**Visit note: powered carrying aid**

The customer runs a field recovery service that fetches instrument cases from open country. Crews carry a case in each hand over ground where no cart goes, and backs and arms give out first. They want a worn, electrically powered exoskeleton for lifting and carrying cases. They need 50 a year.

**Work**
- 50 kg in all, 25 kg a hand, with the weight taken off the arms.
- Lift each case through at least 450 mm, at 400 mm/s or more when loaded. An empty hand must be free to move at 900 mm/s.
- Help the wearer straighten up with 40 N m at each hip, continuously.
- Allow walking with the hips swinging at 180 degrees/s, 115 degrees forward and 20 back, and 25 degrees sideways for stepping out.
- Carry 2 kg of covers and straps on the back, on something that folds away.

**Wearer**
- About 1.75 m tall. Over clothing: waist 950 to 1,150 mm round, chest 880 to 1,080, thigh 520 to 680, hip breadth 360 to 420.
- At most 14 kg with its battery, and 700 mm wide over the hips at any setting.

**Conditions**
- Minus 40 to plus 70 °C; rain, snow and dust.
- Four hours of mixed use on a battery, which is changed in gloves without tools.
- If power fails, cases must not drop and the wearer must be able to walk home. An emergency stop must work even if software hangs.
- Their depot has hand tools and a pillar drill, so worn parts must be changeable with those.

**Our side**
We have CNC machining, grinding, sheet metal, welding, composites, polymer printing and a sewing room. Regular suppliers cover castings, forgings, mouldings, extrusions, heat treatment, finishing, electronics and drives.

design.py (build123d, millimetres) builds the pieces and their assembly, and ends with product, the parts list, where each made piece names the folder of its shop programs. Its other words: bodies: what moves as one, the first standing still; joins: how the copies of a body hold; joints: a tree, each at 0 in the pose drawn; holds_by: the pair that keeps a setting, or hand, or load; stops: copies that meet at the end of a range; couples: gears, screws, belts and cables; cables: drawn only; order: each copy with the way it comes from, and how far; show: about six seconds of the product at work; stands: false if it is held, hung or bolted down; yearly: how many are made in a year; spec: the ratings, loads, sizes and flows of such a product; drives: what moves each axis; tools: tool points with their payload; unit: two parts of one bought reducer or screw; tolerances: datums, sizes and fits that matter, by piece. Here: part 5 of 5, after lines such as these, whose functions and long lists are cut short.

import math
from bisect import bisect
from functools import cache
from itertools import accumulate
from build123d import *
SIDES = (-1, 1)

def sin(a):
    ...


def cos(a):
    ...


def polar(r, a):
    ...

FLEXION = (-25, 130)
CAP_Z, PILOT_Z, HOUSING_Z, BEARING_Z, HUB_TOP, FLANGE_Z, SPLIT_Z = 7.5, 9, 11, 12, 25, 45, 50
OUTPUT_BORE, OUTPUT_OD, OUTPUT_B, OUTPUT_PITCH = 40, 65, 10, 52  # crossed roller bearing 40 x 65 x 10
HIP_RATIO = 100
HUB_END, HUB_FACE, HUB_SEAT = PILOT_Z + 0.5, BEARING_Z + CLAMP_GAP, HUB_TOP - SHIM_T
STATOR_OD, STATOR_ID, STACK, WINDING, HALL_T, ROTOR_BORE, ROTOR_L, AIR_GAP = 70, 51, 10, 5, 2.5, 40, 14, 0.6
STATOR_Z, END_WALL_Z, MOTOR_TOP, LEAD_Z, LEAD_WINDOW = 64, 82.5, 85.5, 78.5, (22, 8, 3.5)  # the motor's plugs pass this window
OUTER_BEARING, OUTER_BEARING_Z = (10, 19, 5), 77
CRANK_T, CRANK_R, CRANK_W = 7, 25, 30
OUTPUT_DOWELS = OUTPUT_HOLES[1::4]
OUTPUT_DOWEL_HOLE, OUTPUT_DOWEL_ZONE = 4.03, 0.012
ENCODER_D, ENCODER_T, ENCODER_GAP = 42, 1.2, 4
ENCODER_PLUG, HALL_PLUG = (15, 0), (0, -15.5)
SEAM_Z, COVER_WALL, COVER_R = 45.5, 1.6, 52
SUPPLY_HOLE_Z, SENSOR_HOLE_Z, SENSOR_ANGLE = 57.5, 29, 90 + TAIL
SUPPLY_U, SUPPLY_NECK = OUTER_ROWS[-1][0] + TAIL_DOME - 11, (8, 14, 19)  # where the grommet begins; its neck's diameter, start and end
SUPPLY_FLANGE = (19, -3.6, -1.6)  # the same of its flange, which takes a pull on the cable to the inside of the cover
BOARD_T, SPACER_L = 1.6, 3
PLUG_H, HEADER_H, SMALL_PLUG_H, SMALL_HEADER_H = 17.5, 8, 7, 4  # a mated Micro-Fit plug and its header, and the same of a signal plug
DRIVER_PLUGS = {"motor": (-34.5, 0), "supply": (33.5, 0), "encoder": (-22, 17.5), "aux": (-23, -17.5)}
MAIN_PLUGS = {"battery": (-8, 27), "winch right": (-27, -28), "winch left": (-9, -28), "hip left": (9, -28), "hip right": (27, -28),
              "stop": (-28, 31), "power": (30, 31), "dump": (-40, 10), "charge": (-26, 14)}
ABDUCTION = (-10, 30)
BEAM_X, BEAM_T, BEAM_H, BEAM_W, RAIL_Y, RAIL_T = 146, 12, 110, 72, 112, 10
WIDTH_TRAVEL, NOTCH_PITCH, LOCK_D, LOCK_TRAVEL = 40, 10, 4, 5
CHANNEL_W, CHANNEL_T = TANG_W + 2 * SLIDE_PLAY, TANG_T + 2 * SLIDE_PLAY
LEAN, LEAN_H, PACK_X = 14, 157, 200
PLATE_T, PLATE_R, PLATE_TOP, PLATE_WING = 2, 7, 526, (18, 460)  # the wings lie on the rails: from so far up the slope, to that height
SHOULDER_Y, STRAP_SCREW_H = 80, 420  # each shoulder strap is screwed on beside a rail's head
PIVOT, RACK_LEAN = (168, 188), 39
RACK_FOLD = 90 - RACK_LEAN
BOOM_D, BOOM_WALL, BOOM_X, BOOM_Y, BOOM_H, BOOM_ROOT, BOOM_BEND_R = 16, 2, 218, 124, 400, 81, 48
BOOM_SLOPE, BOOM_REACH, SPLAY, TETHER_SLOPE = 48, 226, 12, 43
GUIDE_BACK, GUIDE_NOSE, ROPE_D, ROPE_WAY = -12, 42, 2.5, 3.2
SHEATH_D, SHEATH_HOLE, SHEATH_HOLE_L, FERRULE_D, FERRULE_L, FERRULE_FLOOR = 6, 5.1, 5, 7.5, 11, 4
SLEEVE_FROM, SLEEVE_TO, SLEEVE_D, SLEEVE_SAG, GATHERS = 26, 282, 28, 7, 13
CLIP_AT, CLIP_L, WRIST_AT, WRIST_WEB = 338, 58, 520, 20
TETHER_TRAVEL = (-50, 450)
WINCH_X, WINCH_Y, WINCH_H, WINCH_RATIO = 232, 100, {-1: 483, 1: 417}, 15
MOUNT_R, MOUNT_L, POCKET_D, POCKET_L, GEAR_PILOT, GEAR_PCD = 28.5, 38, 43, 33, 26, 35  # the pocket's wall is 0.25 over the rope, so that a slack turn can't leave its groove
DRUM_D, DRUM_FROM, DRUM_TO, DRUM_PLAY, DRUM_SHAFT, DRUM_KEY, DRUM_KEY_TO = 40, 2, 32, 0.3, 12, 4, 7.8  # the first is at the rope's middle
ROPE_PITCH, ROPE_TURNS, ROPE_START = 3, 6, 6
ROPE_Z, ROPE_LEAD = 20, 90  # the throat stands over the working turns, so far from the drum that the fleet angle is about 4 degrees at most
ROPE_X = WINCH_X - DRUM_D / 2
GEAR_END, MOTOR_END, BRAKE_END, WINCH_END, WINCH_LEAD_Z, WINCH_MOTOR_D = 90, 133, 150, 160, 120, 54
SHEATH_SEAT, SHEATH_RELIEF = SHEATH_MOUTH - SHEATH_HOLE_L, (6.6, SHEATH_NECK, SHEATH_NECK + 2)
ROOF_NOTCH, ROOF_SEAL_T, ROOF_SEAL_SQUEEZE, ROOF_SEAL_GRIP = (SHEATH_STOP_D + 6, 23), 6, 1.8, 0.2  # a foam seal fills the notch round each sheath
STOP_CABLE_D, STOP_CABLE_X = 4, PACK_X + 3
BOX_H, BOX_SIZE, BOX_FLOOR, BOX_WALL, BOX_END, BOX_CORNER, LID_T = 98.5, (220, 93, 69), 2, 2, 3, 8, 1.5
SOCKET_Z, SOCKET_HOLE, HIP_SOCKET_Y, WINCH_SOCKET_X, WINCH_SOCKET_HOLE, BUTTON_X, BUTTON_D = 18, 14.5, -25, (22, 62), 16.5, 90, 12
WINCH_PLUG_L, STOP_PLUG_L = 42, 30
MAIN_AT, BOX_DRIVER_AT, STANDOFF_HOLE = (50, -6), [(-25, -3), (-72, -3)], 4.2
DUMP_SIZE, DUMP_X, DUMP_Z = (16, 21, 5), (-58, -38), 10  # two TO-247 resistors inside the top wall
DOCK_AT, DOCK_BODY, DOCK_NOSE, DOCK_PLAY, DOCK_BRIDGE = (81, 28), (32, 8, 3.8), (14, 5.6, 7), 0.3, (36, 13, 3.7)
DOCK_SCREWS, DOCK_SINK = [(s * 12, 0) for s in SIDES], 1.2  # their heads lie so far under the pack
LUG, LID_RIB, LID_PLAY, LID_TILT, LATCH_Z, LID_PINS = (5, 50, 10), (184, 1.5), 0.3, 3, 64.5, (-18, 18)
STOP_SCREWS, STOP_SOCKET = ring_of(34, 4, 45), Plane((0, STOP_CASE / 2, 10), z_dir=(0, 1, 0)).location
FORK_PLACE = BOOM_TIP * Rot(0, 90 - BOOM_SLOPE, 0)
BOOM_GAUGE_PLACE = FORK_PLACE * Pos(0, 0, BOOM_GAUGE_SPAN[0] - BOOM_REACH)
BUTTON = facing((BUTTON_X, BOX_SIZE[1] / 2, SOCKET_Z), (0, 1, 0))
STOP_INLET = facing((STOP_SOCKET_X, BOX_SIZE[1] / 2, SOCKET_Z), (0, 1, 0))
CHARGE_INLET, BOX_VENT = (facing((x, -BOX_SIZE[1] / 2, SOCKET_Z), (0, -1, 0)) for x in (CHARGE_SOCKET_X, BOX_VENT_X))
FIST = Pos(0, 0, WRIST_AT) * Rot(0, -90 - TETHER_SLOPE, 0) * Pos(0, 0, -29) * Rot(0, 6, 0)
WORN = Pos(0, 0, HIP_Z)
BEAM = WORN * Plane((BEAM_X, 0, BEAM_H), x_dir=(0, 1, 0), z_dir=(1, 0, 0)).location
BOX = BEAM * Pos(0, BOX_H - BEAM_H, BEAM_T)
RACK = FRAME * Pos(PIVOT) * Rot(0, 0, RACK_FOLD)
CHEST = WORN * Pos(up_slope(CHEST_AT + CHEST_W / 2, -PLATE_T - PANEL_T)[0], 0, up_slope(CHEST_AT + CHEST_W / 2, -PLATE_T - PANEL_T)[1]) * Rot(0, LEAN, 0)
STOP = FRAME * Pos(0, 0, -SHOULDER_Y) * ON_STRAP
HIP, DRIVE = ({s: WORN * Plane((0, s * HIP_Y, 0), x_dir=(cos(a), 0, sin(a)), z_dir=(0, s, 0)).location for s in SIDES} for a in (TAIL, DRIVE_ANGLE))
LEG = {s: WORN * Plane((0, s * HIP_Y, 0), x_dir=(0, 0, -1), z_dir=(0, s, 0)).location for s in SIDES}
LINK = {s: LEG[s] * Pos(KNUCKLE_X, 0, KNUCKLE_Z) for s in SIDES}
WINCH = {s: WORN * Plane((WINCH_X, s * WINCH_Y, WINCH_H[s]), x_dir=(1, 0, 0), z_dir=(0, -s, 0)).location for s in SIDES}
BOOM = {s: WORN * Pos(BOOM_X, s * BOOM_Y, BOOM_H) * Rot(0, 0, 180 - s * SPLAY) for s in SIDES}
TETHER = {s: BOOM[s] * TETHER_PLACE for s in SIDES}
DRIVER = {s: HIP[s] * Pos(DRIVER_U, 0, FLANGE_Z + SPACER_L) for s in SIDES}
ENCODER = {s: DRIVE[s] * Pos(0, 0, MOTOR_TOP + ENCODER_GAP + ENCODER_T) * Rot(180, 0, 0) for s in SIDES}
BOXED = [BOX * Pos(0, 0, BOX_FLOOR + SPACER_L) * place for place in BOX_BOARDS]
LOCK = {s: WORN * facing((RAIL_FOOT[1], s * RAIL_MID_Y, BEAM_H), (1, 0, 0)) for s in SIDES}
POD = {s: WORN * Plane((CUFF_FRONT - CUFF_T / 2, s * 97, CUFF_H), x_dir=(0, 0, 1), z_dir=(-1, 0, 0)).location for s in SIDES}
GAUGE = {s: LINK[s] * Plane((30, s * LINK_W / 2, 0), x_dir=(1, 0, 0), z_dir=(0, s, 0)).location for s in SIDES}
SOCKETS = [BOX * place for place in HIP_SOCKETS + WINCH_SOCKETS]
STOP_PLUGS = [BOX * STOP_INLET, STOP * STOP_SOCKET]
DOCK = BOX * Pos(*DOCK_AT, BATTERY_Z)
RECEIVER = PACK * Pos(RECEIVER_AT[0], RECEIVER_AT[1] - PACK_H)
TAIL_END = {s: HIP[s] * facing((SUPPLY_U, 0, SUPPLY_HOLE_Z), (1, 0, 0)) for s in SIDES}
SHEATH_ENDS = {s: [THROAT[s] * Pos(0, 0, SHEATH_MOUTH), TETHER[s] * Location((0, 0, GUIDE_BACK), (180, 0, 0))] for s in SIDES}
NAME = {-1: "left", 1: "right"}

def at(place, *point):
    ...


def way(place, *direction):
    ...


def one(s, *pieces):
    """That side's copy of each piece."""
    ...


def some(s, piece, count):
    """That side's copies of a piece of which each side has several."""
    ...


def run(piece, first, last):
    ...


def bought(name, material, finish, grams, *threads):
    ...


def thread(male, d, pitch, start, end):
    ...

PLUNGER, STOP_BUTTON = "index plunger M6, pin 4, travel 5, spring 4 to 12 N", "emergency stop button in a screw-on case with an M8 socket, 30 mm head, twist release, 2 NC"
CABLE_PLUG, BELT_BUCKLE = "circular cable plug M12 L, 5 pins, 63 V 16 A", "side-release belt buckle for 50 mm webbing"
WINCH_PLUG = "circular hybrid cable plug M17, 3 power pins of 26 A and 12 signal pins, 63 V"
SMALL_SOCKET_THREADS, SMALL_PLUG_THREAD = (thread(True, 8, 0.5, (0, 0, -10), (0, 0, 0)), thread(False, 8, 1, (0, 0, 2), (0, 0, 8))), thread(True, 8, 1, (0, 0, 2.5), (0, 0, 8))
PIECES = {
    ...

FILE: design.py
    "Winch socket": bought("circular hybrid panel socket M17, 3 power pins of 26 A and 12 signal pins, 63 V", "brass, nickel plated", "nickel", 20,
                           thread(True, 16, 1, (0, 0, -14), (0, 0, 0)), thread(False, 17, 1, (0, 0, 1), (0, 0, 8))),
    "Winch socket nut": bought("thin panel nut M16 x 1", "brass, nickel plated", "nickel", 2.8, thread(False, 16, 1, (0, 0, -3), (0, 0, 0))),
    "Winch plug ring": bought(WINCH_PLUG, "brass, nickel plated", "nickel", 16, thread(True, 17, 1, (0, 0, 1), (0, 0, 8))), "Winch plug body": bought(WINCH_PLUG, "TPU", "black plastic", 12),
    "Stop socket": bought("circular panel socket M8, 4 pins, 60 V 3 A", "brass, nickel plated", "nickel", 5, *SMALL_SOCKET_THREADS),
    "Charge socket": bought("circular panel socket M8, 3 pins, 60 V 4 A", "brass, nickel plated", "nickel", 5, *SMALL_SOCKET_THREADS),
    "Small socket nut": bought("thin panel nut M8 x 0.5", "brass, nickel plated", "nickel", 0.6, thread(False, 8, 0.5, (0, 0, -2), (0, 0, 0))),
    "Stop plug": bought("moulded cable plug M8, 4 pins, 60 V 3 A", "TPU", "black plastic", 4, SMALL_PLUG_THREAD), "Charge cap": bought("screw cap for an M8 socket, with its tether", "PA6", "black plastic", 0.7, SMALL_PLUG_THREAD),
    "Dump resistor": bought("thick-film power resistor TO-247, 15 ohm, 150 W on a sink, insulated", "alumina ceramic in epoxy", "black plastic", 4),
    "Thermal pad": bought("thermal pad 25 x 25 x 3.5, soft silicone gap filler, 3 W/mK, insulating, adhesive on one side", "silicone", "grey rubber", 6.3),

    "Power button": bought("sealed latching push button 12 mm, 48 V 2 A", "stainless steel", "stainless steel", 8, thread(True, 12, 0.75, (0, 0, -15), (0, 0, 0))),
    "Button nut": bought("thin panel nut M12 x 0.75", "brass, nickel plated", "nickel", 1, thread(False, 12, 0.75, (0, 0, -2), (0, 0, 0))),
    "Battery": bought("lithium-ion battery pack 10S2P, 36 V 7 Ah, 20 A, 30 A for 10 s, with protection board, thermistor, heater film and blade socket", "lithium-ion cells in PVC", "blue plastic", 1020),
    "Battery connector": bought("blind-mate blade connector with floating contacts, 2 poles, 60 V 40 A", "PA6-GF30", "black plastic", 4,
                                *[thread(False, 3, 0.5, (*q, -DOCK_BRIDGE[2] - DOCK_BODY[2]), (*q, -DOCK_BRIDGE[2])) for q in DOCK_SCREWS]),
    "Lid thumb screw": bought("flat knurled thumb screw M4 x 10, head 14", "stainless steel", "stainless steel", 5, thread(True, 4, 0.7, (0, 0, -10), (0, 0, 0))),
    "Buckle socket": bought(BELT_BUCKLE, "POM", "black plastic", 14), "Buckle plug": bought(BELT_BUCKLE, "POM", "black plastic", 11),
    "Strap adjuster": bought("ladder lock for 25 mm webbing", "POM", "black plastic", 4),
    "Harness washer": bought("large or penny washer ISO7093 M4, 12 x 1, zinc steel", "zinc steel", "zinc steel", 0.8),
    "Stop button case": bought(STOP_BUTTON, "PA6", "black plastic", 28, *[thread(False, 3, 0.5, (*q, 0), (*q, 7)) for q in STOP_SCREWS], thread(False, 8, 1, at(STOP_SOCKET, 0, 0, 2), at(STOP_SOCKET, 0, 0, 8))),
    "Stop button head": bought(STOP_BUTTON, "PA6", "red plastic", 6)}

WINCH_UNIT = ("Winch gear case", "Winch gear output", "Winch motor stator", "Winch motor rotor", "Winch brake", "Winch encoder")
UPPER_TAPES, LOWER_TAPES, CHEST_TAPES = ("Hook tape", "Loop tape"), ("Lower hook tape", "Lower loop tape"), ("Chest hook tape-1", "Chest loop tape-1")
MM_A_DEGREE = math.pi * DRUM_D / 360


def handed(s, piece):
    return f"{piece} {NAME[s]}-1"


def bodies(s):
    n = NAME[s]
    return {
        f"{n} side arm": [handed(s, "Side arm"), *one(s, "Gear housing", "Output bearing outer ring", "Bearing cap", "Output seal", "Circular spline", "Motor bearing outer ring", "Hip motor stator",
                                                      "Hip motor windings", "Motor housing", "Encoder board", "Driver board", "Outer cover", "Inner cover", "Vent", "Supply grommet", "Supply clamp",
                                                      "Sensor grommet", "Grease wall", "Rotor seal", "Bearing retainer", "Cap dowel", "Thermal pad"),
                          *[c for piece, count in (("Bearing cap screw", 8), ("Hip stop buffer", 2), ("Spline screw", 12), ("Flange screw", 8), ("Encoder spacer", 3), ("Encoder screw", 3), ("Retainer screw", 3),
                                                   ("Board spacer", 4), ("Board screw", 4), ("Cover insert", 4), ("Cover screw", 4), ("Post screw", 2), ("Seam tab", 2)) for c in some(s, piece, count)]],
        f"{n} width lock": one(s, "Width lock pin"),
        f"{n} hip rotor": one(s, "Rotor shaft", "Wave generator", "Rotor key", "Rotor clip", "Rotor circlip", "Hub bearing inner ring", "Motor bearing inner ring", "Hip motor rotor", "Rod bearing outer ring"),
        f"{n} crank": [*one(s, "Crank", "Output hub", "Output bearing inner ring", "Friction shim", "Flexspline", "Clamp ring", "Preload washer", "Hub bearing outer ring", "Encoder rod", "Rod bearing inner ring",
                            "Magnet holder", "Joint magnet", "Hip guard", "Hinge pin", "Hinge clip"),
                       *some(s, "Output dowel", 2), *some(s, "Flexspline screw", 8), *some(s, "Crank screw", 6), *some(s, "Guard screw", 2)],
        f"{n} thigh": [*one(s, "Upper link", "Lower link", "Strain gauge", "Upper cuff", "Lower cuff", "Thigh pad", "Thigh sensor", "Shell screw", "Upper cuff screw", *UPPER_TAPES, *LOWER_TAPES), handed(s, "Thigh shell"),
                       *[c for piece in ("Hinge bush", "Link screw", "Cuff screw", "Cuff spacer", "Cuff nut", "Shell nut", "Cuff piping") for c in some(s, piece, 2)]],
        f"{n} drum": [handed(s, "Drum"), handed(s, "Rope turns"), *one(s, "Winch gear output", "Drum bearing inner ring")],
        f"{n} winch rotor": one(s, "Winch motor rotor"),
        f"{n} swivel": [*one(s, "Trunnion", "Rope guide", "Guide eyelet", "Tether sleeve", "Sleeve tie"), *[some(s, piece, 2)[1] for piece in ("Sheath ferrule", "Sheath nut")]],
        f"{n} hand": [*one(s, "Tether clip", "Wrist strap", "Wrist elastic", "Grip switch"), handed(s, "Glove")]}


def joints(s):
    n, other = NAME[s], NAME[-s]
    return [
        # The plunger's own spring holds the pin in, and a hand pulls it out
        {"name": f"{n} width lock", "type": "slide", "on": "frame", "moves": f"{n} width lock", "at": at(LOCK[s], 0, 0, 0), "axis": [1, 0, 0], "range": [0, LOCK_TRAVEL], "holds_by": "hand"},
        {"name": f"{n} width", "type": "slide", "on": "frame", "moves": f"{n} side arm", "at": at(BEAM, s * RAIL_Y, 0, CHANNEL_T / 2), "axis": [0, s, 0], "range": [0, WIDTH_TRAVEL],
         "after": {f"{n} width lock": LOCK_TRAVEL}, "holds_by": [*one(s, "Width lock pin"), handed(s, "Side arm")]},
        {"name": f"{n} hip", "type": "hinge", "on": f"{n} side arm", "moves": f"{n} crank", "at": at(HIP[s], 0, 0, BEARING_Z + OUTPUT_B / 2), "axis": [0, 1, 0], "range": FLEXION},
        {"name": f"{n} hip rotor", "type": "hinge", "on": f"{n} side arm", "moves": f"{n} hip rotor", "at": at(HIP[s], 0, 0, OUTER_BEARING_Z), "axis": [0, 1, 0]},
        # It swings freely between its stops, and follows the wearer's leg
        {"name": f"{n} abduction", "type": "hinge", "on": f"{n} crank", "moves": f"{n} thigh", "at": at(LINK[s], 0, 0, 0), "axis": [s, 0, 0], "range": ABDUCTION,
         "after": {f"{other} abduction": 15}, "holds_by": "load"},
        {"name": f"{n} winch", "type": "hinge", "on": "frame", "moves": f"{n} drum", "at": at(WINCH[s], 0, 0, ROPE_Z), "axis": [0, 1, 0], "range": [round(v / MM_A_DEGREE) for v in TETHER_TRAVEL]},
        {"name": f"{n} winch rotor", "type": "hinge", "on": "frame", "moves": f"{n} winch rotor", "at": at(WINCH[s], 0, 0, GEAR_END), "axis": [0, 1, 0]},
        {"name": f"{n} swivel", "type": "hinge", "on": "frame", "moves": f"{n} swivel", "at": at(TETHER[s], 0, 0, 0), "axis": way(TETHER[s], 0, 1, 0), "slack": True},
        {"name": f"{n} tether", "type": "cord", "on": "frame", "moves": f"{n} hand", "at": at(TETHER[s], 0, 0, 0), "range": TETHER_TRAVEL}]


def joins(s):
    groups = {
        # The inserts aren't pressed cold but set with a hot tip, and melt their knurls in
        "press": [one(s, "Output seal", "Bearing cap"), one(s, "Hub bearing inner ring", "Rotor shaft"), one(s, "Motor bearing inner ring", "Rotor shaft"), one(s, "Wave generator", "Rotor shaft"), one(s, "Motor bearing outer ring", "Motor housing"),
                  one(s, "Rotor seal", "Grease wall"), one(s, "Cap dowel", "Gear housing"), one(s, "Drum bearing outer ring", "Winch cap"), one(s, "Supply grommet", "Outer cover"), one(s, "Sensor grommet", "Inner cover"),
                  one(s, "Rod bearing outer ring", "Rotor shaft"), one(s, "Fork pin", "Tip fork"), [*one(s, "Lid pin"), "Box-1"], *[[c, handed(s, "Rail")] for c in one(s, "Boom pin", "Rack stop pin") + some(s, "Rail dowel", 2)],
                  *[[c, "Pack cover-1"] for c in some(s, "Pack insert", 2)], *[[c, "Back plate-1"] for c in some(s, "Clinch nut", 2) + some(s, "Winch foot nut", 4)], *[[c, "Box-1"] for c in some(s, "Standoff", 8)],
                  *[[c, *one(s, host)] for piece, count, host in (("Output dowel", 2, "Output hub"), ("Cover insert", 4, "Outer cover"), ("Hinge bush", 2, "Upper link"))
                    for c in some(s, piece, count)]],
        "glue": [one(s, "Hip motor stator", "Motor housing"), one(s, "Hip motor rotor", "Rotor shaft"), one(s, "Encoder rod", "Output hub"),
                 one(s, "Joint magnet", "Magnet holder"), one(s, "Strain gauge", "Upper link"), one(s, "Tip fork", "Boom"), one(s, "Thigh pad", "Lower cuff"), one(s, "Thigh sensor", "Upper cuff"),
                 one(s, "Shoulder pad", "Shoulder strap"), one(s, "Sheath stop", "Winch mount"), one(s, "Vent", "Inner cover"),
                 one(s, "Guide eyelet", "Rope guide"), one(s, "Throat eyelet", "Sheath stop"), one(s, "Boom gauge", "Boom"), *[[c, handed(s, "Rail")] for c in some(s, "Slide shoe", 2)], [*one(s, "Battery pad"), "Lid-1"],
                 [handed(s, "Roof seal"), "Back plate-1"], [*one(s, "Thermal pad"), handed(s, "Side arm")],
                 *[[c, *one(s, host)] for piece, host in (("Hip stop buffer", "Bearing cap"), ("Seam tab", "Inner cover")) for c in some(s, piece, 2)],
                 *[[c, *one(s, "Rack side")] for c in run("Thin rung", 1, 3)]],
        "sew": [[*one(s, "Wrist strap"), handed(s, "Glove")], [*one(s, "Belt webbing"), "Waist belt-1"], [*one(s, "Shoulder strap"), "Back panel-1"], one(s, "Hanging loop", "Shoulder strap"),
                one(s, "Shoulder webbing", "Shoulder strap"), one(s, "Front webbing", "Belt webbing"), [*one(s, "Grip switch"), handed(s, "Glove")], [*one(s, "Band keeper"), "Chest band-1"],
                *[[c, *one(s, "Upper cuff")] for c in one(s, *UPPER_TAPES) + some(s, "Cuff piping", 2)], *[one(s, tape, "Lower cuff") for tape in LOWER_TAPES], one(s, "Wrist elastic", "Wrist strap")],
        "clamp": [one(s, "Sleeve tie", "Tether sleeve"), one(s, "Tether sleeve", "Rope guide"), one(s, "Supply clamp", "Supply grommet")],
        "linked": [[handed(s, "Rope turns"), handed(s, "Drum")]]}
    return [[*pair, kind] for kind, listed in groups.items() for pair in listed]


def put(copies, direction=None, travel=40):
    return {"put": [copies] if isinstance(copies, str) else list(copies), **({"from": list(direction), "travel": travel} if direction else {})}


def group(name, direction, travel, *steps):
    return [{"group": name, "steps": [step for item in steps for step in (item if isinstance(item, list) else [item])]}, put(f"@{name}", direction, travel)]


FRONT, REAR, ABOVE, BELOW = (-1, 0, 0), (1, 0, 0), (0, 0, 1), (0, 0, -1)


def rail_steps(s):
    out = (0, s, 0)
    return [*group(f"{NAME[s]} rail", out, 40, put(handed(s, "Rail")), put(some(s, "Rail dowel", 2), (0, -s, 0)), put(some(s, "Slide shoe", 2), out)),
            put(some(s, "Rail washer", 2), out), put(some(s, "Rail screw", 2), out)]


def hip_steps(s):
    n, out, inward, tail = NAME[s], (0, s, 0), (0, -s, 0), way(HIP[s], 1, 0, 0)
    return group(
        f"{n} hip module", out, 140,
        put(one(s, "Gear housing")), put(one(s, "Cap dowel"), inward), put(one(s, "Output bearing outer ring", "Output bearing inner ring"), inward),
        group(f"{n} hub", out, 60, put(one(s, "Output hub")), put(some(s, "Output dowel", 2), inward), put(one(s, "Encoder rod"), out)),
        put(one(s, "Preload washer"), out, 70), put(one(s, "Friction shim"), out, 70), put(one(s, "Flexspline"), out, 70), put(one(s, "Clamp ring"), out, 70), put(some(s, "Flexspline screw", 8), out, 70),
        put(one(s, "Circular spline"), out, 50),
        group(f"{n} rotor", out, 70, put(one(s, "Rotor shaft")), put(one(s, "Hip motor rotor"), inward, 60), put(one(s, "Rotor key"), way(DRIVE[s], 0, 1, 0)),
              group(f"{n} grease wall", inward, 50, put(one(s, "Grease wall")), put(one(s, "Rotor seal"), inward)), put(one(s, "Wave generator"), inward, 50), put(one(s, "Rotor clip"), way(DRIVE[s], -1, 0, 0)),
              put(one(s, "Hub bearing outer ring", "Hub bearing inner ring"), inward), put(one(s, "Rod bearing outer ring", "Rod bearing inner ring"), out)),
        put(some(s, "Spline screw", 12), out, 50),
        group(f"{n} stator", out, 50, put(one(s, "Motor housing")), put(one(s, "Motor bearing outer ring", "Motor bearing inner ring"), inward), put(one(s, "Bearing retainer"), inward),
              put(some(s, "Retainer screw", 3), inward), put(one(s, "Hip motor stator", "Hip motor windings"), inward)),
        put(handed(s, "Side arm"), inward, 60), put(some(s, "Flange screw", 8), out), {"put": one(s, "Rotor circlip"), "in_place": "opened"},
        group(f"{n} magnet", out, 20, put(one(s, "Magnet holder")), put(one(s, "Joint magnet"), out)),
        put(some(s, "Encoder spacer", 3), out), put(one(s, "Encoder board"), out), put(some(s, "Encoder screw", 3), out),
        put(one(s, "Thermal pad"), out), put(some(s, "Board spacer", 4), out), put(one(s, "Driver board"), out), put(some(s, "Board screw", 4), out),
        put(one(s, "Inner cover"), inward, 60), put(some(s, "Post screw", 2), inward), put(one(s, "Vent"), way(LEG[s], *polar(1, -2 * s * SENSOR_ANGLE), 0)), put(one(s, "Sensor grommet"), BELOW),
        group(f"{n} cap", inward, 30, put(one(s, "Bearing cap")), put(one(s, "Output seal"), inward), put(some(s, "Hip stop buffer", 2), inward)), put(some(s, "Bearing cap screw", 8), inward),
        group(f"{n} cover", out, 60, put(one(s, "Outer cover")), put(one(s, "Supply grommet"), [-v for v in tail], 30), put(one(s, "Supply clamp"), tail), put(some(s, "Cover insert", 4), inward)),
        put(some(s, "Cover screw", 4), inward), put(some(s, "Seam tab", 2), way(HIP[s], 0, s, 0)),
        put(one(s, "Crank"), inward), put(some(s, "Crank screw", 6), inward), put(one(s, "Hip guard"), inward), put(some(s, "Guard screw", 2), inward)
    ) + [put(one(s, "Travel screw"), BELOW), put(one(s, "Width lock body", "Width lock pin"), REAR)]


def winch_steps(s):
    n, out, inward = NAME[s], (0, s, 0), (0, -s, 0)
    return group(
        f"{n} winch", REAR, 80,
        put(one(s, "Winch mount")), put(one(s, *WINCH_UNIT), inward, 60), put(some(s, "Winch gear screw", 4), out, 60),
        group(f"{n} drum", out, 50, put(handed(s, "Drum")), {"put": [handed(s, "Rope turns")], "in_place": "wound"}),
        group(f"{n} drum cap", out, 30, put(one(s, "Winch cap")), put(one(s, "Drum bearing outer ring", "Drum bearing inner ring"), inward)),
        put(some(s, "Winch cap screw", 4), out), group(f"{n} throat", ABOVE, 20, put(one(s, "Sheath stop")), put(one(s, "Throat eyelet"), BELOW, 90))
    ) + [put(some(s, "Winch foot screw", 4), REAR, 70)]


def boom_steps(s):
    n, out, across, along, tip = NAME[s], (0, s, 0), way(TETHER[s], 0, 1, 0), way(TETHER[s], 0, 0, 1), way(BOOM[s] * FORK_PLACE, 0, 0, 1)
    return [put(one(s, "Boom pin"), out),
            *group(f"{n} boom", out, 40, put(one(s, "Boom")), put(one(s, "Boom gauge"), tip, 160), put(one(s, "Tip fork"), tip), put(one(s, "Fork pin"), across),
                   put(one(s, "Trunnion"), across), put(one(s, "Rope guide"), along), put(one(s, "Guide eyelet"), along)),
            put(one(s, "Boom cap"), out), put(some(s, "Boom screw", 4), out),
            *[put(pair, way(place, 0, 0, 1), 15) for *pair, place in zip(some(s, "Sheath ferrule", 2), some(s, "Sheath nut", 2), SHEATH_ENDS[s])], put(handed(s, "Roof seal"), ABOVE, 80)]


def tether_steps(s):
    along = way(TETHER[s], 0, 0, 1)
    return [put(one(s, "Tether sleeve"), along), {"put": one(s, "Sleeve tie"), "in_place": "tied"},
            *group(f"{NAME[s]} hand", along, 40, put(one(s, "Tether clip")), {"put": one(s, "Wrist strap"), "in_place": "threaded"}, put(handed(s, "Glove"), along, 60),
                   put(one(s, "Wrist elastic"), way(TETHER[s], 0, 0, -1)), put(one(s, "Grip switch"), way(TETHER[s] * FIST, 0, 0, 1)))]


def thigh_steps(s):
    n, out, inward, bushes = NAME[s], (0, s, 0), (0, -s, 0), some(s, "Hinge bush", 2)
    nuts = some(s, "Cuff nut", 2) + some(s, "Shell nut", 2)
    return group(
        f"{n} thigh", BELOW, 40,
        put(one(s, "Upper link")), *[put(c, way(LINK[s], 0, k, 0)) for c, k in zip(bushes, SIDES)], put(one(s, "Strain gauge"), FRONT),
        put(one(s, "Lower link"), inward), put(some(s, "Link screw", 2), inward), put(handed(s, "Thigh shell"), BELOW, 120),
        group(f"{n} lower cuff", BELOW, 100, put(one(s, "Lower cuff")), put(one(s, "Thigh pad"), BELOW, 80), *[put(c, BELOW, 60) for c in one(s, *LOWER_TAPES)]),
        group(f"{n} upper cuff", inward, 20, put(one(s, "Upper cuff")), put(one(s, "Thigh sensor"), FRONT), *[put(c, BELOW, 60) for c in one(s, *UPPER_TAPES)],
              *[put(c, (0, 0, s * k)) for c, k in zip(some(s, "Cuff piping", 2), SIDES)]),
        put(some(s, "Cuff spacer", 2), inward, 15), put(nuts, inward, 15), put(some(s, "Cuff screw", 2) + one(s, "Shell screw", "Upper cuff screw"), out)
    ) + [put(one(s, "Hinge pin"), FRONT, 50), put(one(s, "Hinge clip"), out, 20)]


SLOPE_WAY = (-cos(LEAN), 0, sin(LEAN))
ORDER = [
    put("Waist beam-1"), *rail_steps(-1), *rail_steps(1),
    put(run("Cross bar", 1, 2), SLOPE_WAY), *[put(some(s, "Cross bar screw", 2), (0, s, 0)) for s in SIDES],
    *group("back plate", FRONT, 80, put("Back plate-1"), put(run("Clinch nut", 1, 2), REAR), put(run("Clinch nut", 3, 4), [-v for v in SLOPE_WAY]), put(run("Winch foot nut", 1, 8), FRONT), put("Grip receiver-1", REAR)),
    put(run("Plate screw", 1, 6), FRONT), put(run("Plate screw", 7, 12), SLOPE_WAY),
    *[step for steps in (hip_steps, winch_steps, boom_steps) for s in SIDES for step in steps(s)],
    *group("pack", REAR, 90, put("Pack cover-1"), put(run("Pack insert", 1, 4), FRONT)), put(run("Pack screw", 1, 4), FRONT),
    *group("box", REAR, 80, put("Box-1"), put(run("Standoff", 1, 16), FRONT),
           *[step for s in SIDES for step in (put(one(s, "Hip socket"), (0, s, 0)), put(one(s, "Socket nut"), (0, -s, 0), 15))],
           put([*run("Winch socket", 1, 2), "Stop socket-1"], ABOVE), put([*run("Winch socket nut", 1, 2), "Small socket nut-1"], BELOW, 15),
           put(run("Dump resistor", 1, 2), REAR, 80), put(run("Dump screw", 1, 2), ABOVE), put(run("Dump nut", 1, 2), BELOW, 15)),
    put(run("Box screw", 1, 4), REAR, 80), put("Power button-1", ABOVE), put("Button nut-1", BELOW, 15), put("Box vent-1", BELOW),
    put(run("Thermal pad", 3, 4), REAR, 80),
    put(["Main board-1", *run("Driver board", 3, 4)], REAR, 80), put(run("Box board screw", 1, 12), REAR, 80), put("Charge socket-1", BELOW), put("Small socket nut-2", ABOVE, 15), put("Charge cap-1", BELOW),
    *group("cradle", REAR, 80, put("Battery cradle-1"), put("Battery connector-1", FRONT), put(run("Connector screw", 1, 2), REAR)),
    put(run("Cradle screw", 1, 4), REAR, 80), put(run("Lid pin", 1, 2), (0, -1, 0)),
    *group("battery", REAR, 60, put("Battery-1"), {"put": ["Battery ribbon-1"], "in_place": "wound"}),
    {"group": "lid", "steps": [put("Lid-1"), put([*run("Battery pad", 1, 2), "Lid gasket-1"], FRONT)]},
    {"put": ["@lid"], "turn": {"at": at(BOX, 6 - BOX_SIZE[0] / 2, 0, LATCH_Z), "axis": BELOW, "angle": LID_TILT}, "path": [[0, 3, 0], [30, 0, 0]]},
    put("Lid washer-1", (0, 1, 0)), put("Lid thumb screw-1", (0, 1, 0)),
    *[step for s in SIDES for step in (put(one(s, "Plug ring", "Plug body"), (0, s, 0)), put(one(s, "Winch plug ring", "Winch plug body"), ABOVE))], put("Stop plug-1", ABOVE),
    *group("rack", (cos(RACK_LEAN / 2), 0, sin(RACK_LEAN / 2)), 120, put("Rack side-1"), put(run("Rung", 1, 4) + run("Thin rung", 1, 3), (0, 1, 0)), put("Rack side-2", (0, 1, 0)),
           *[put(some(s, "Rung screw", 4), (0, s, 0)) for s in SIDES]),
    *[step for s in SIDES for inner, outer in [some(s, "Friction washer", 2)]
      for step in (put(inner, REAR, 60), put(outer, (0, s, 0)), put(one(s, "Wave washer"), (0, s, 0)), put(one(s, "Rack pivot"), (0, s, 0)),
                   put(one(s, "Pivot washer"), (0, -s, 0)), put(one(s, "Pivot nut"), (0, -s, 0)), put(one(s, "Rack stop pin"), (0, s, 0)))],
    *group("harness", FRONT, 450, put("Back panel-1"),
           group("chest band", FRONT, 40, put("Chest band-1"), *[put(one(s, "Band keeper"), (0, s, 0)) for s in SIDES], *[put(c, way(CHEST, 0, 0, 1), 140) for c in CHEST_TAPES]),
           group("belt", FRONT, 40, put("Waist belt-1"), put("Belt pad-1", ABOVE, 110),
                 group("buckle", FRONT, 170, put(["Buckle socket-1", "Buckle plug-1"]), {"put": run("Belt webbing", 1, 2), "in_place": "threaded"})),
           put(run("Shoulder strap", 1, 2), FRONT), put(run("Hanging loop", 1, 2), ABOVE), put("Back pad-1", FRONT),
           put(["Stop button case-1", "Stop button head-1"], way(STOP, 0, 0, 1)), put("Stop plate-1", way(STOP, 0, 0, -1)), put(run("Stop screw", 1, 4), way(STOP, 0, 0, -1)),
           *[step for s in SIDES for step in (put(one(s, "Shoulder pad"), (0, s, 0), 60),
                                              *group(f"{NAME[s]} front strap", FRONT, 40, put(one(s, "Strap adjuster")), {"put": one(s, "Shoulder webbing", "Front webbing"), "in_place": "threaded"}))]),
    put(run("Belt spacer", 1, 6), FRONT), put(run("Panel spacer", 1, 2), SLOPE_WAY), put(run("Harness washer", 1, 6), FRONT), put(run("Harness washer", 7, 8), SLOPE_WAY),
    put(run("Belt screw", 1, 4) + run("Strap screw", 1, 2), FRONT), put(run("Panel screw", 1, 2), SLOPE_WAY), put("Stop plug-2", way(STOP, 0, 1, 0)),
    *[step for steps in (thigh_steps, tether_steps) for s in SIDES for step in steps(s)]]


def via(body, place, point, direction):
    return [body, at(place, *point), way(place, *direction)]


def worn(body, s, point, direction):
    """A cable's point given for the right side."""
    return via(body, WORN, (point[0], s * point[1], point[2]), (direction[0], s * direction[1], direction[2]))


def cable(d, *through, finish="black rubber"):
    return {"d": d, "finish": finish, "through": list(through)}


def plug(body, place, name, table=DRIVER_PLUGS, out=1):
    """The wires' straight way from a header to the top of its mated plug, or with out = -1 the other way."""
    heights = (SMALL_HEADER_H, SMALL_PLUG_H) if name in ("encoder", "aux", "stop", "power", "charge") else (HEADER_H, PLUG_H)
    return [via(body, place, (*table[name], BOARD_T + h), (0, 0, out)) for h in heights[::out]]


def wires(colours, place, across, *through):
    """Single wires that lie side by side; across is the step from one to the next, in the axes of place."""
    step = (place * Pos(across)).position - place.position
    return [cable(WIRE, *[[body, at(Pos(point), *(step * (k - (len(colours) - 1) / 2))), direction] for body, point, direction in through], finish=f"{colour} rubber") for k, colour in enumerate(colours)]


def boxed(x, y, z, *direction):
    return via("frame", BOX, (x, y, z), direction)


def from_main(name):
    return plug("frame", BOXED[0], name, MAIN_PLUGS)


def into(socket, deep, off=0):
    """The solder cups behind a panel socket."""
    return via("frame", socket, (off, 0, -deep), (0, 0, 1))


WIRE, WIRE_PITCH, WIRE_BEND = 2, 2.4, 6  # each pole of a power plug, and each signal plug, is drawn with one wire
POLES, PHASES, PHASE_PITCH = ("black", "red"), ("black",) * 3, 5
WIRE_Z = BOX_FLOOR + SPACER_L + BOARD_T + PLUG_H + WIRE_BEND  # they cross the box at this level, under the battery


def side_cables(s):
    n = NAME[s]
    arm, thigh, swivel, hand = (f"{n} {part}" for part in ("side arm", "thigh", "swivel", "hand"))
    hip, drive, k, low = HIP[s], DRIVE[s], (s > 0) * 1, s * SENSOR_ANGLE  # low: the angle of straight down in the hip's own axes
    rope_y, rope_h = WINCH_Y - ROPE_Z, WINCH_H[s] + MOUNT_R + SHEATH_SEAT
    lead_y, socket_x, socket, driver = s * (WINCH_Y - WINCH_LEAD_Z), WINCH_SOCKET_X[1 - k], SOCKETS[3 - k], BOXED[2 - k]
    hip_x, winch_x, outlet_y = *(MAIN_AT[0] + MAIN_PLUGS[f"{load} {n}"][0] for load in ("hip", "winch")), MAIN_AT[1] + MAIN_PLUGS["hip left"][1]
    driver_x, lane = BOX_DRIVER_AT[1 - k][0], 10 + 6 * k
    return [
        # Hip supply, bus and run line, from the box's plug into the cover's tail, where the jacket ends; its bow straightens at the widest setting
        cable(6, via("frame", SOCKETS[k], (0, 0, 38), (0, 0, 1)), worn("frame", s, (192, 180, 80), (0.8, 1, 0.4)), worn(arm, s, (208, 212, 98), (0, 1, 0.5)), worn(arm, s, (182, 238, 108), (-1, 0.2, 0)),
              *[via(arm, TAIL_END[s], (0, 0, z), (0, 0, -1)) for z in (SUPPLY_NECK[2], SUPPLY_FLANGE[1])]),
        *wires(POLES, DRIVER[s], (-WIRE_PITCH, -WIRE_PITCH), *plug(arm, DRIVER[s], "supply"), via(arm, DRIVER[s], (DRIVER_PLUGS["supply"][0] + WIRE_BEND, 0, BOARD_T + PLUG_H + WIRE_BEND), (1, 0, 0)), via(arm, TAIL_END[s], (0, 0, SUPPLY_FLANGE[1]), (0, 0, 1))),
        # Hip motor phases and Hall sensors, both through the housing's window; and the encoder board's lead
        *wires(PHASES, drive, (0, PHASE_PITCH), via(arm, drive, (STATOR_OD / 2 - 2, -4, LEAD_Z), (1, 0, 0)), via(arm, drive, (43, -3, LEAD_Z - 0.5), (1, 0.1, -0.2)), *plug(arm, DRIVER[s], "motor", out=-1)),
        cable(WIRE, via(arm, drive, (STATOR_OD / 2 - 2, 5, LEAD_Z + 1), (1, 0, 0)), via(arm, drive, (42, 9, LEAD_Z + 4), (0.3, 0.5, 1)), via(arm, drive, (33, 17, MOTOR_TOP + 2), (-1, 0.5, 0)),
              via(arm, drive, (7, 27, MOTOR_TOP + 2), (-1, 0, 0)), via(arm, ENCODER[s], (HALL_PLUG[0], HALL_PLUG[1] - 4, ENCODER_T + 2), (0, 1, 0)), finish="yellow rubber"),
        cable(WIRE, via(arm, ENCODER[s], (ENCODER_PLUG[0] + 4, 0, ENCODER_T + 2), (1, 0, 0)), via(arm, hip, (36, 0, MOTOR_TOP + 2), (1, 0, -0.05)), via(arm, hip, (58, 11, 75), (1, 0.7, -1)),
              *plug(arm, DRIVER[s], "encoder", out=-1), finish="yellow rubber"),
        # Thigh sensor: out of the cover's underside, a loop for the hip's travel, then to the sensor on the upper cuff; and the strain gauge's lead
        cable(3, *plug(arm, DRIVER[s], "aux"), via(arm, hip, (62, s * 10 - 10, 66), (0, s, 0)), via(arm, hip, (47, s * 30, 54), (-0.4, s * 0.3, -1)), via(arm, hip, (43, s * 34, 38), (-0.4, s * 0.1, -1)),
              via(arm, hip, (*polar(42, low * 0.5), SENSOR_HOLE_Z + 1), (*polar(1, low * 0.5 + s * 100), 0)),
              via(arm, hip, (*polar(37, low * 0.82), SENSOR_HOLE_Z + 1), (*polar(1, low * 0.82 + s * 90), 0)), via(arm, hip, (*polar(COVER_R - 4, low), SENSOR_HOLE_Z), (*polar(1, low), 0)),
              via(arm, hip, (*polar(COVER_R + 2, low), SENSOR_HOLE_Z), (*polar(1, low), 0)),
              worn(thigh, s, (-30, 209, -115), (-0.5, -0.1, -1)), worn(thigh, s, (-92, 190, -196), (-1, -0.5, 0)), worn(thigh, s, (-122, 165, -140), (-0.1, -0.2, 1)),
              worn(thigh, s, (-138, 122, -88), (-0.2, -1, 0)), via(thigh, POD[s], (19, 0, 4.5), (-1, 0, 0))),
        cable(2, via(thigh, GAUGE[s], (0, 0, 2), (0, 0, 1)), worn(thigh, s, (-80, 182, -108), (-1, -0.5, -0.15)), worn(thigh, s, (-124, 145, -116), (-0.5, -1, -0.3)), via(thigh, POD[s], (8, s * 13, 4.5), (-0.3, -s, 0))),
        # Winch phases, brake, encoder and bus, from the box's top, behind the rack and over the cross bars
        cable(8, via("frame", socket, (0, 0, WINCH_PLUG_L), (0, 0, 1)), worn("frame", 1, (178, socket_x, 225), (0.15, 0, 1)), worn("frame", 1, (199, (socket_x + lead_y) / 2, 286), (0.3, -0.3, 1)),
              worn("frame", 1, (215, lead_y, 352), (0, 0, 1)), worn("frame", 1, (210, lead_y, 378), (-0.2, 0, 1)), worn("frame", 1, (PACK_X + 6.5, lead_y, WINCH_H[1] - 16), (0, 0, 1)),
              *[worn("frame", 1, (PACK_X + 6.5, lead_y, WINCH_H[s] - 16), (0, 0, 1))] * (s < 0)),
        # Bowden sheath, from ferrule to ferrule, and the rope at both of its ends
        cable(SHEATH_D, *[via("frame", SHEATH_ENDS[s][0], (0, 0, z), (0, 0, 1)) for z in (FERRULE_FLOOR, FERRULE_L + WINCH_H[-1] - WINCH_H[s])], worn("frame", s, (202, 91, 650), (-0.47, 0.42, 1)),
              worn("frame", s, (151, 126, 688), (-1, 0.55, 0.13)), *[via(swivel, SHEATH_ENDS[s][1], (0, 0, z), (0, 0, -1)) for z in (FERRULE_L, FERRULE_FLOOR)]),
        cable(ROPE_D, worn("frame", s, (ROPE_X, WINCH_Y - ROPE_START - ROPE_TURNS * ROPE_PITCH, WINCH_H[s]), (0, 0.045, 1)), worn("frame", s, (ROPE_X, rope_y, rope_h), (0, 0.02, 1)), finish="black rope"),
        cable(ROPE_D, via("frame", TETHER[s], (0, 0, 0), (0, 0, 1)), via(swivel, TETHER[s], (0, 0, SLEEVE_TO), (0, 0, 1)), via(hand, TETHER[s], (0, 0, CLIP_AT), (0, 0, 1)), finish="black rope"),
        # Inside the box: main board to hip socket and winch driver, winch driver to its socket
        *wires(POLES, BOX, (-WIRE_PITCH, WIRE_PITCH), *from_main(f"hip {n}"), boxed(hip_x + s * WIRE_BEND, outlet_y + 2, WIRE_Z, s, 0.4, 0), *[boxed(-80, HIP_SOCKET_Y, WIRE_Z, -1, 0, 0)] * (s < 0), into(SOCKETS[k], 12)),
        *wires(POLES, BOX, (-WIRE_PITCH, WIRE_PITCH), *from_main(f"winch {n}"), *[boxed(x, outlet_y - 1 - 2 * WIRE_PITCH * (s < 0), WIRE_Z, -1, 0, 0) for x in (winch_x - WIRE_BEND, driver_x + WIRE_BEND)], *plug("frame", driver, "supply", out=-1)),
        cable(WIRE, *plug("frame", driver, "motor"), boxed(driver_x + 2, 25.5, WIRE_Z, 0.5, -1, 0), boxed(driver_x + 16, lane, WIRE_Z, 1, 0, 0), boxed(socket_x - 10, lane, WIRE_Z - 2, 1, 0, -0.3), into(socket, 14)),
        *[cable(WIRE, *plug("frame", driver, lead), boxed(driver_x + x + 6, lane + 2, 21 + 3 * j, 1, -0.3, 0.3), *[boxed(20, lane - 3 - 2 * j, WIRE_Z - 1, 1, 0, 0)] * (s < 0),
                boxed(socket_x - 8, lane + 3 - 3 * j, 22, 1, 0.4, -0.3), into(socket, 14, 6 * j - 3), finish="yellow rubber") for j, (lead, x) in enumerate((("encoder", 17.5), ("aux", -17.5)))]]


def gauge_lead(s, *middle):
    """From a boom's gauge, down the boom into the pack, to the bus at the terminals of the other side's winch."""
    return cable(2, via("frame", BOOM[s] * BOOM_GAUGE_PLACE, (-BOOM_D / 2 - 1.3, 0, 0), (0, 0, -1)), worn("frame", s, (214, 124, 503), (1, -0.2, -1)), *[worn("frame", s, *point) for point in middle],
                 worn("frame", s, (PACK_X + 6.5, WINCH_LEAD_Z - WINCH_Y + 2, WINCH_H[-s] - 16), (0, -1, 0.5)))


def lifting(hip, paid_out):
    """Both hips and both tethers together; each sleeve swings to follow its rope."""
    reach = CLIP_AT * cos(TETHER_SLOPE)
    swing = math.degrees(math.atan2(CLIP_AT * sin(TETHER_SLOPE) + paid_out, reach)) - TETHER_SLOPE
    return {f"{n} {joint}": round(value, 1) for n in NAME.values() for joint, value in (("hip", hip), ("winch", paid_out / MM_A_DEGREE), ("swivel", swing))}


product = {
    "name": "Powered box-carrying exoskeleton",
    "yearly": 50,
    "pieces": PIECES,
    "bodies": {"frame": ["Waist beam-1"], **bodies(-1), **bodies(1), "rack": run("Rack side", 1, 2) + run("Rung", 1, 4) + run("Thin rung", 1, 3) + run("Rung screw", 1, 8)},
    "joins": [*joins(-1), *joins(1), ["Lid gasket-1", "Lid-1", "glue"], ["Box vent-1", "Box-1", "glue"], ["Battery ribbon-1", "Battery-1", "glue"], ["Grip receiver-1", "Back plate-1", "glue"],
              ["Back pad-1", "Back panel-1", "glue"], ["Belt pad-1", "Waist belt-1", "glue"], ["Waist belt-1", "Back panel-1", "sew"], ["Chest band-1", "Back panel-1", "sew"],
              *[[c, "Chest band-1", "sew"] for c in CHEST_TAPES], *[[c, "Box-1", "glue"] for c in run("Thermal pad", 3, 4)]],
    "joints": [*joints(-1), *joints(1),
               # The pivots' nuts set the wave washers to 200 N, which holds the rack with 0.9 N m; its weight asks 0.22
               {"name": "rack", "type": "hinge", "on": "frame", "moves": "rack", "at": at(RACK, 0, 0, 0), "axis": [0, 1, 0], "range": [0, RACK_FOLD], "holds_by": ["Friction washer-2", "Rack side-1"]}],
    "stops": [*[{"joint": f"{NAME[s]} width", "at": v, "between": [handed(s, "Side arm"), *one(s, "Travel screw")]} for s in SIDES for v in (0, WIDTH_TRAVEL)],
              *[{"joint": f"{NAME[s]} abduction", "at": v, "between": one(s, "Upper link", "Crank")} for s in SIDES for v in ABDUCTION],
              *[{"joint": f"{NAME[s]} hip", "at": v, "between": [*one(s, "Crank"), buffer]} for s in SIDES for v, buffer in zip(FLEXION, some(s, "Hip stop buffer", 2)[::-s])],
              *[{"joint": "rack", "at": v, "between": ["Rack side-1", "Rack stop pin-1"]} for v in (0, RACK_FOLD)]],
    "couples": [couple for s, n in NAME.items() for couple in (
        {"follows": f"{n} hip rotor", "drive": f"{n} hip", "ratio": -HIP_RATIO, "between": one(s, "Wave generator", "Flexspline"), "unit": True},
        {"follows": f"{n} winch rotor", "drive": f"{n} winch", "ratio": WINCH_RATIO, "between": one(s, "Winch motor rotor", "Winch gear output"), "unit": True},
        {"follows": f"{n} tether", "drive": f"{n} winch", "ratio": MM_A_DEGREE, "drum": handed(s, "Drum")})],
    # Hip: 0.75 N m x 100 x 0.7 is 52 N m, and the reducer is rated for 40. 3,900 rpm at 36 V is 234 degrees a second, and 195 on a pack run down to 30 V; walking asks about 180.
    # Winch: 0.74 N m x 15 x 0.85 is 9.4 N m, 470 N on a drum of 40. The sheath passes 0.82 of it. 25 kg on a rope that slopes at 43 degrees is 360 N, and asks 8.8 N m.
    #   8,600 rpm at 36 V is 1,200 mm a second, and 1,000 on a pack run down to 30 V: it keeps up with an empty hand. Under load the driver allows 500, which draws 9 A from the rail.
    #   The brake holds 12 N m at the drum, twice what that load asks of it, and slips before a boom yields.
    "drives": [drive for s, n in NAME.items() for drive in (
        {"joint": f"{n} hip", "by": one(s, "Hip motor stator", "Hip motor rotor"), "rated": 40, "peak": 80, "speed": 220, "brake": False},
        {"joint": f"{n} winch", "by": one(s, "Winch motor stator", "Winch motor rotor"), "rated": 9.4, "peak": 13, "speed": 2860, "brake": True})],
    "tools": [{"on": handed(s, "Glove"), "at": at(TETHER[s], 0, 0, WRIST_AT), "payload_kg": 25} for s in SIDES],

    # Rails. Battery: 36 V, 20 A and 30 for 10 s, through the connector in its cradle and the main board's 30 A blade fuse. It is swapped, or charged in place with 42 V 3 A by the socket under the box; a buzzer and pulses of the hip drives warn before it is flat.
    # Logic: 3.3 V, 0.5 A, made on each board; the main board's is fed through a 1 A fuse and the power button.
    # Drive rail: 36 V, 24 A at most, behind the main board's switch transistors, with a 15 A fuse at each of its four outlets. Above 44 V a comparator switches the dump resistors onto it: 7.5 ohm together, 260 W.
    # Run line: 36 V, 0.5 A, from the power button through the stop button's first contact to all four drivers. It alone feeds the brake coils and enables the bridges, with no processor between.
    #   The second contact lies between the processor's enable and the switch transistors. Either contact stops all drives, and the processor compares the two.
    #   The wearer then back-drives the hips, against about 8 N m, and the winch brakes close. The button has a cable of its own, up the back and over the right shoulder.
    # Hip motor (8.3 A rated, 16.5 A peak) with its Hall sensors, the encoder board and the thigh sensor with its gauge: driver board in the cover, fed with power, run line and CAN by the 16 A plug at that end of the box.
    #   The winding's thermistor comes with the Hall sensors, by a 7-pin plug on the encoder board; the driver lowers the current from 100 C and cuts it at 120.
    # Winch motor (18.5 A rated, 25.5 A peak), absolute encoder and thermistor (7 wires), brake (0.2 A, held at half the voltage; 2 wires) and CAN (2): driver board in the box, by a hybrid plug on the box's top.
    # The wearer's command: a winch lifts or lowers only while a key on that glove is held, and otherwise holds a load or keeps a light pull; the boom's gauge weighs the rope. Gauges and receiver are on the winch cables' CAN.
    # Each lead ends in a keyed plug on its board, no two kinds alike; these aren't drawn
    "cables": [*side_cables(-1), *side_cables(1),
               gauge_lead(-1, ((243, 114, 462), (0.1, -0.2, -1)), ((225, 85, 412), (-0.6, -1, -0.5)), ((206, 50, 397), (-0.1, -1, 0))),
               gauge_lead(1, ((228, 100, 478), (0, -1, -0.6)), ((209, 50, 460), (-0.2, -1, 0))),
               cable(2, via("frame", RECEIVER, (19, 0, 4.5), (1, 0, 0)), worn("frame", -1, (PACK_X + 6.5, WINCH_LEAD_Z - WINCH_Y + 2, WINCH_H[1] - 16), (0, -1, 1))),
               cable(STOP_CABLE_D, via("frame", STOP_PLUGS[0], (0, 0, STOP_PLUG_L), (0, 0, 1)), worn("frame", 1, (178, -4, 225), (0.15, 0, 1)), worn("frame", 1, (198, 0, 286), (0.3, 0, 1)), worn("frame", 1, (213, 0, 352), (0, 0, 1)),
                     worn("frame", 1, (207, 0, 378), (-0.3, 0, 1)), *[worn("frame", 1, (PACK_X + 2.5, 0, h), (0, 0, 1)) for h in (405, 470)], worn("frame", 1, (STOP_CABLE_X, 55, 503), (0, 1, 0.2)),
                     *[worn("frame", 1, (STOP_CABLE_X, WINCH_Y - ROPE_Z, PLATE_TOP + h), (0, 0, 1)) for h in (0, ROOF_SEAL_T)], worn("frame", 1, (150, SHOULDER_Y, 568), (-1, 0, 0.9)), worn("frame", 1, (78, SHOULDER_Y, 603), (-1, 0, 0)),
                     worn("frame", 1, (-20, SHOULDER_Y, 548), (-1, 0, -0.86)), via("frame", STOP_PLUGS[1], (0, 0, STOP_PLUG_L), (0, 0, -1))),
               *wires(POLES, BOX, (WIRE_PITCH, -WIRE_PITCH), via("frame", DOCK, (WIRE_PITCH / 2 - DOCK_BODY[0] / 2, 0, -DOCK_BRIDGE[2] - DOCK_BODY[2] / 2), (-1, 0, 0)), boxed(48, 22.5, WIRE_Z, -1, -0.4, 0),
                     *plug("frame", BOXED[0], "battery", MAIN_PLUGS, -1)),
               cable(WIRE, *from_main("power"), boxed(85, 22, 22, 1, 0, 0), into(BOX * BUTTON, 15)),
               cable(WIRE, *from_main("stop"), boxed(15, 25, 21, -1, 0, 0), into(BOX * STOP_INLET, 10)),
               cable(WIRE, *from_main("charge"), boxed(22, 0, 26, -0.2, -1, 0.1), boxed(8, -22, 24, -0.3, -1, -0.2), into(BOX * CHARGE_INLET, 10)),
               cable(WIRE, *from_main("dump"), boxed(4, 5, WIRE_Z, -1, 0.3, 0), boxed(-12, 34, WIRE_Z - 1.5, -1, 1, 0), *[boxed(x, 42, WIRE_Z - 1, -1, 0, 0) for x in DUMP_X[::-1]], finish="red rubber")],
    # Screws into metal, the rope guides and the plungers take medium thread locker, which also seals the box's floor; the magnet holders take a weak one; the hip housings' faces, the grease walls' rims and the covers' joints take flange sealant; the boards are lacquered.
    "order": ORDER,
    # Both output dowels are round, as both carry torque, so their holes are placed closely
    "tolerances": {piece: {"features": [{"at": [*q, z], "size": "H7", "position": OUTPUT_DOWEL_ZONE} for q in OUTPUT_DOWELS]} for piece, z in (("Crank", CRANK_T), ("Output hub", HUB_FACE + OUTPUT_B / 2))},
    "show": [{"move": lifting(32, 160), "seconds": 0.8}, {"move": lifting(66, 400), "seconds": 0.9}, {"move": lifting(32, 160), "seconds": 0.9}, {"move": lifting(0, 0), "seconds": 0.9},
             {"move": {"left hip": 28, "right hip": -18, "left abduction": 4, "right abduction": 4}, "seconds": 0.5},
             *[{"move": {"left hip": left, "right hip": right}, "seconds": 0.5} for left, right in ((-18, 28), (28, -18), (-18, 28))],
             {"move": {"left hip": 0, "right hip": 0, "left abduction": 0, "right abduction": 0}, "seconds": 0.5}],
    "stands": False,  # it is worn
    "spec": {"grams": 11000, "volts": 36, "run_hours": 4, "watts": 60,
             "hot": {"Battery-1": 45},  # the film inside the pack only warms the cells in frost; the protection board cuts it off at 45 C
             "loads": [{"on": one(s, "Rope guide")[0], "newtons": 360, "way": way(TETHER[s], 0, 0, 1)} for s in SIDES] + [{"joint": f"{n} hip", "newton_metres": 40} for n in NAME.values()]}}
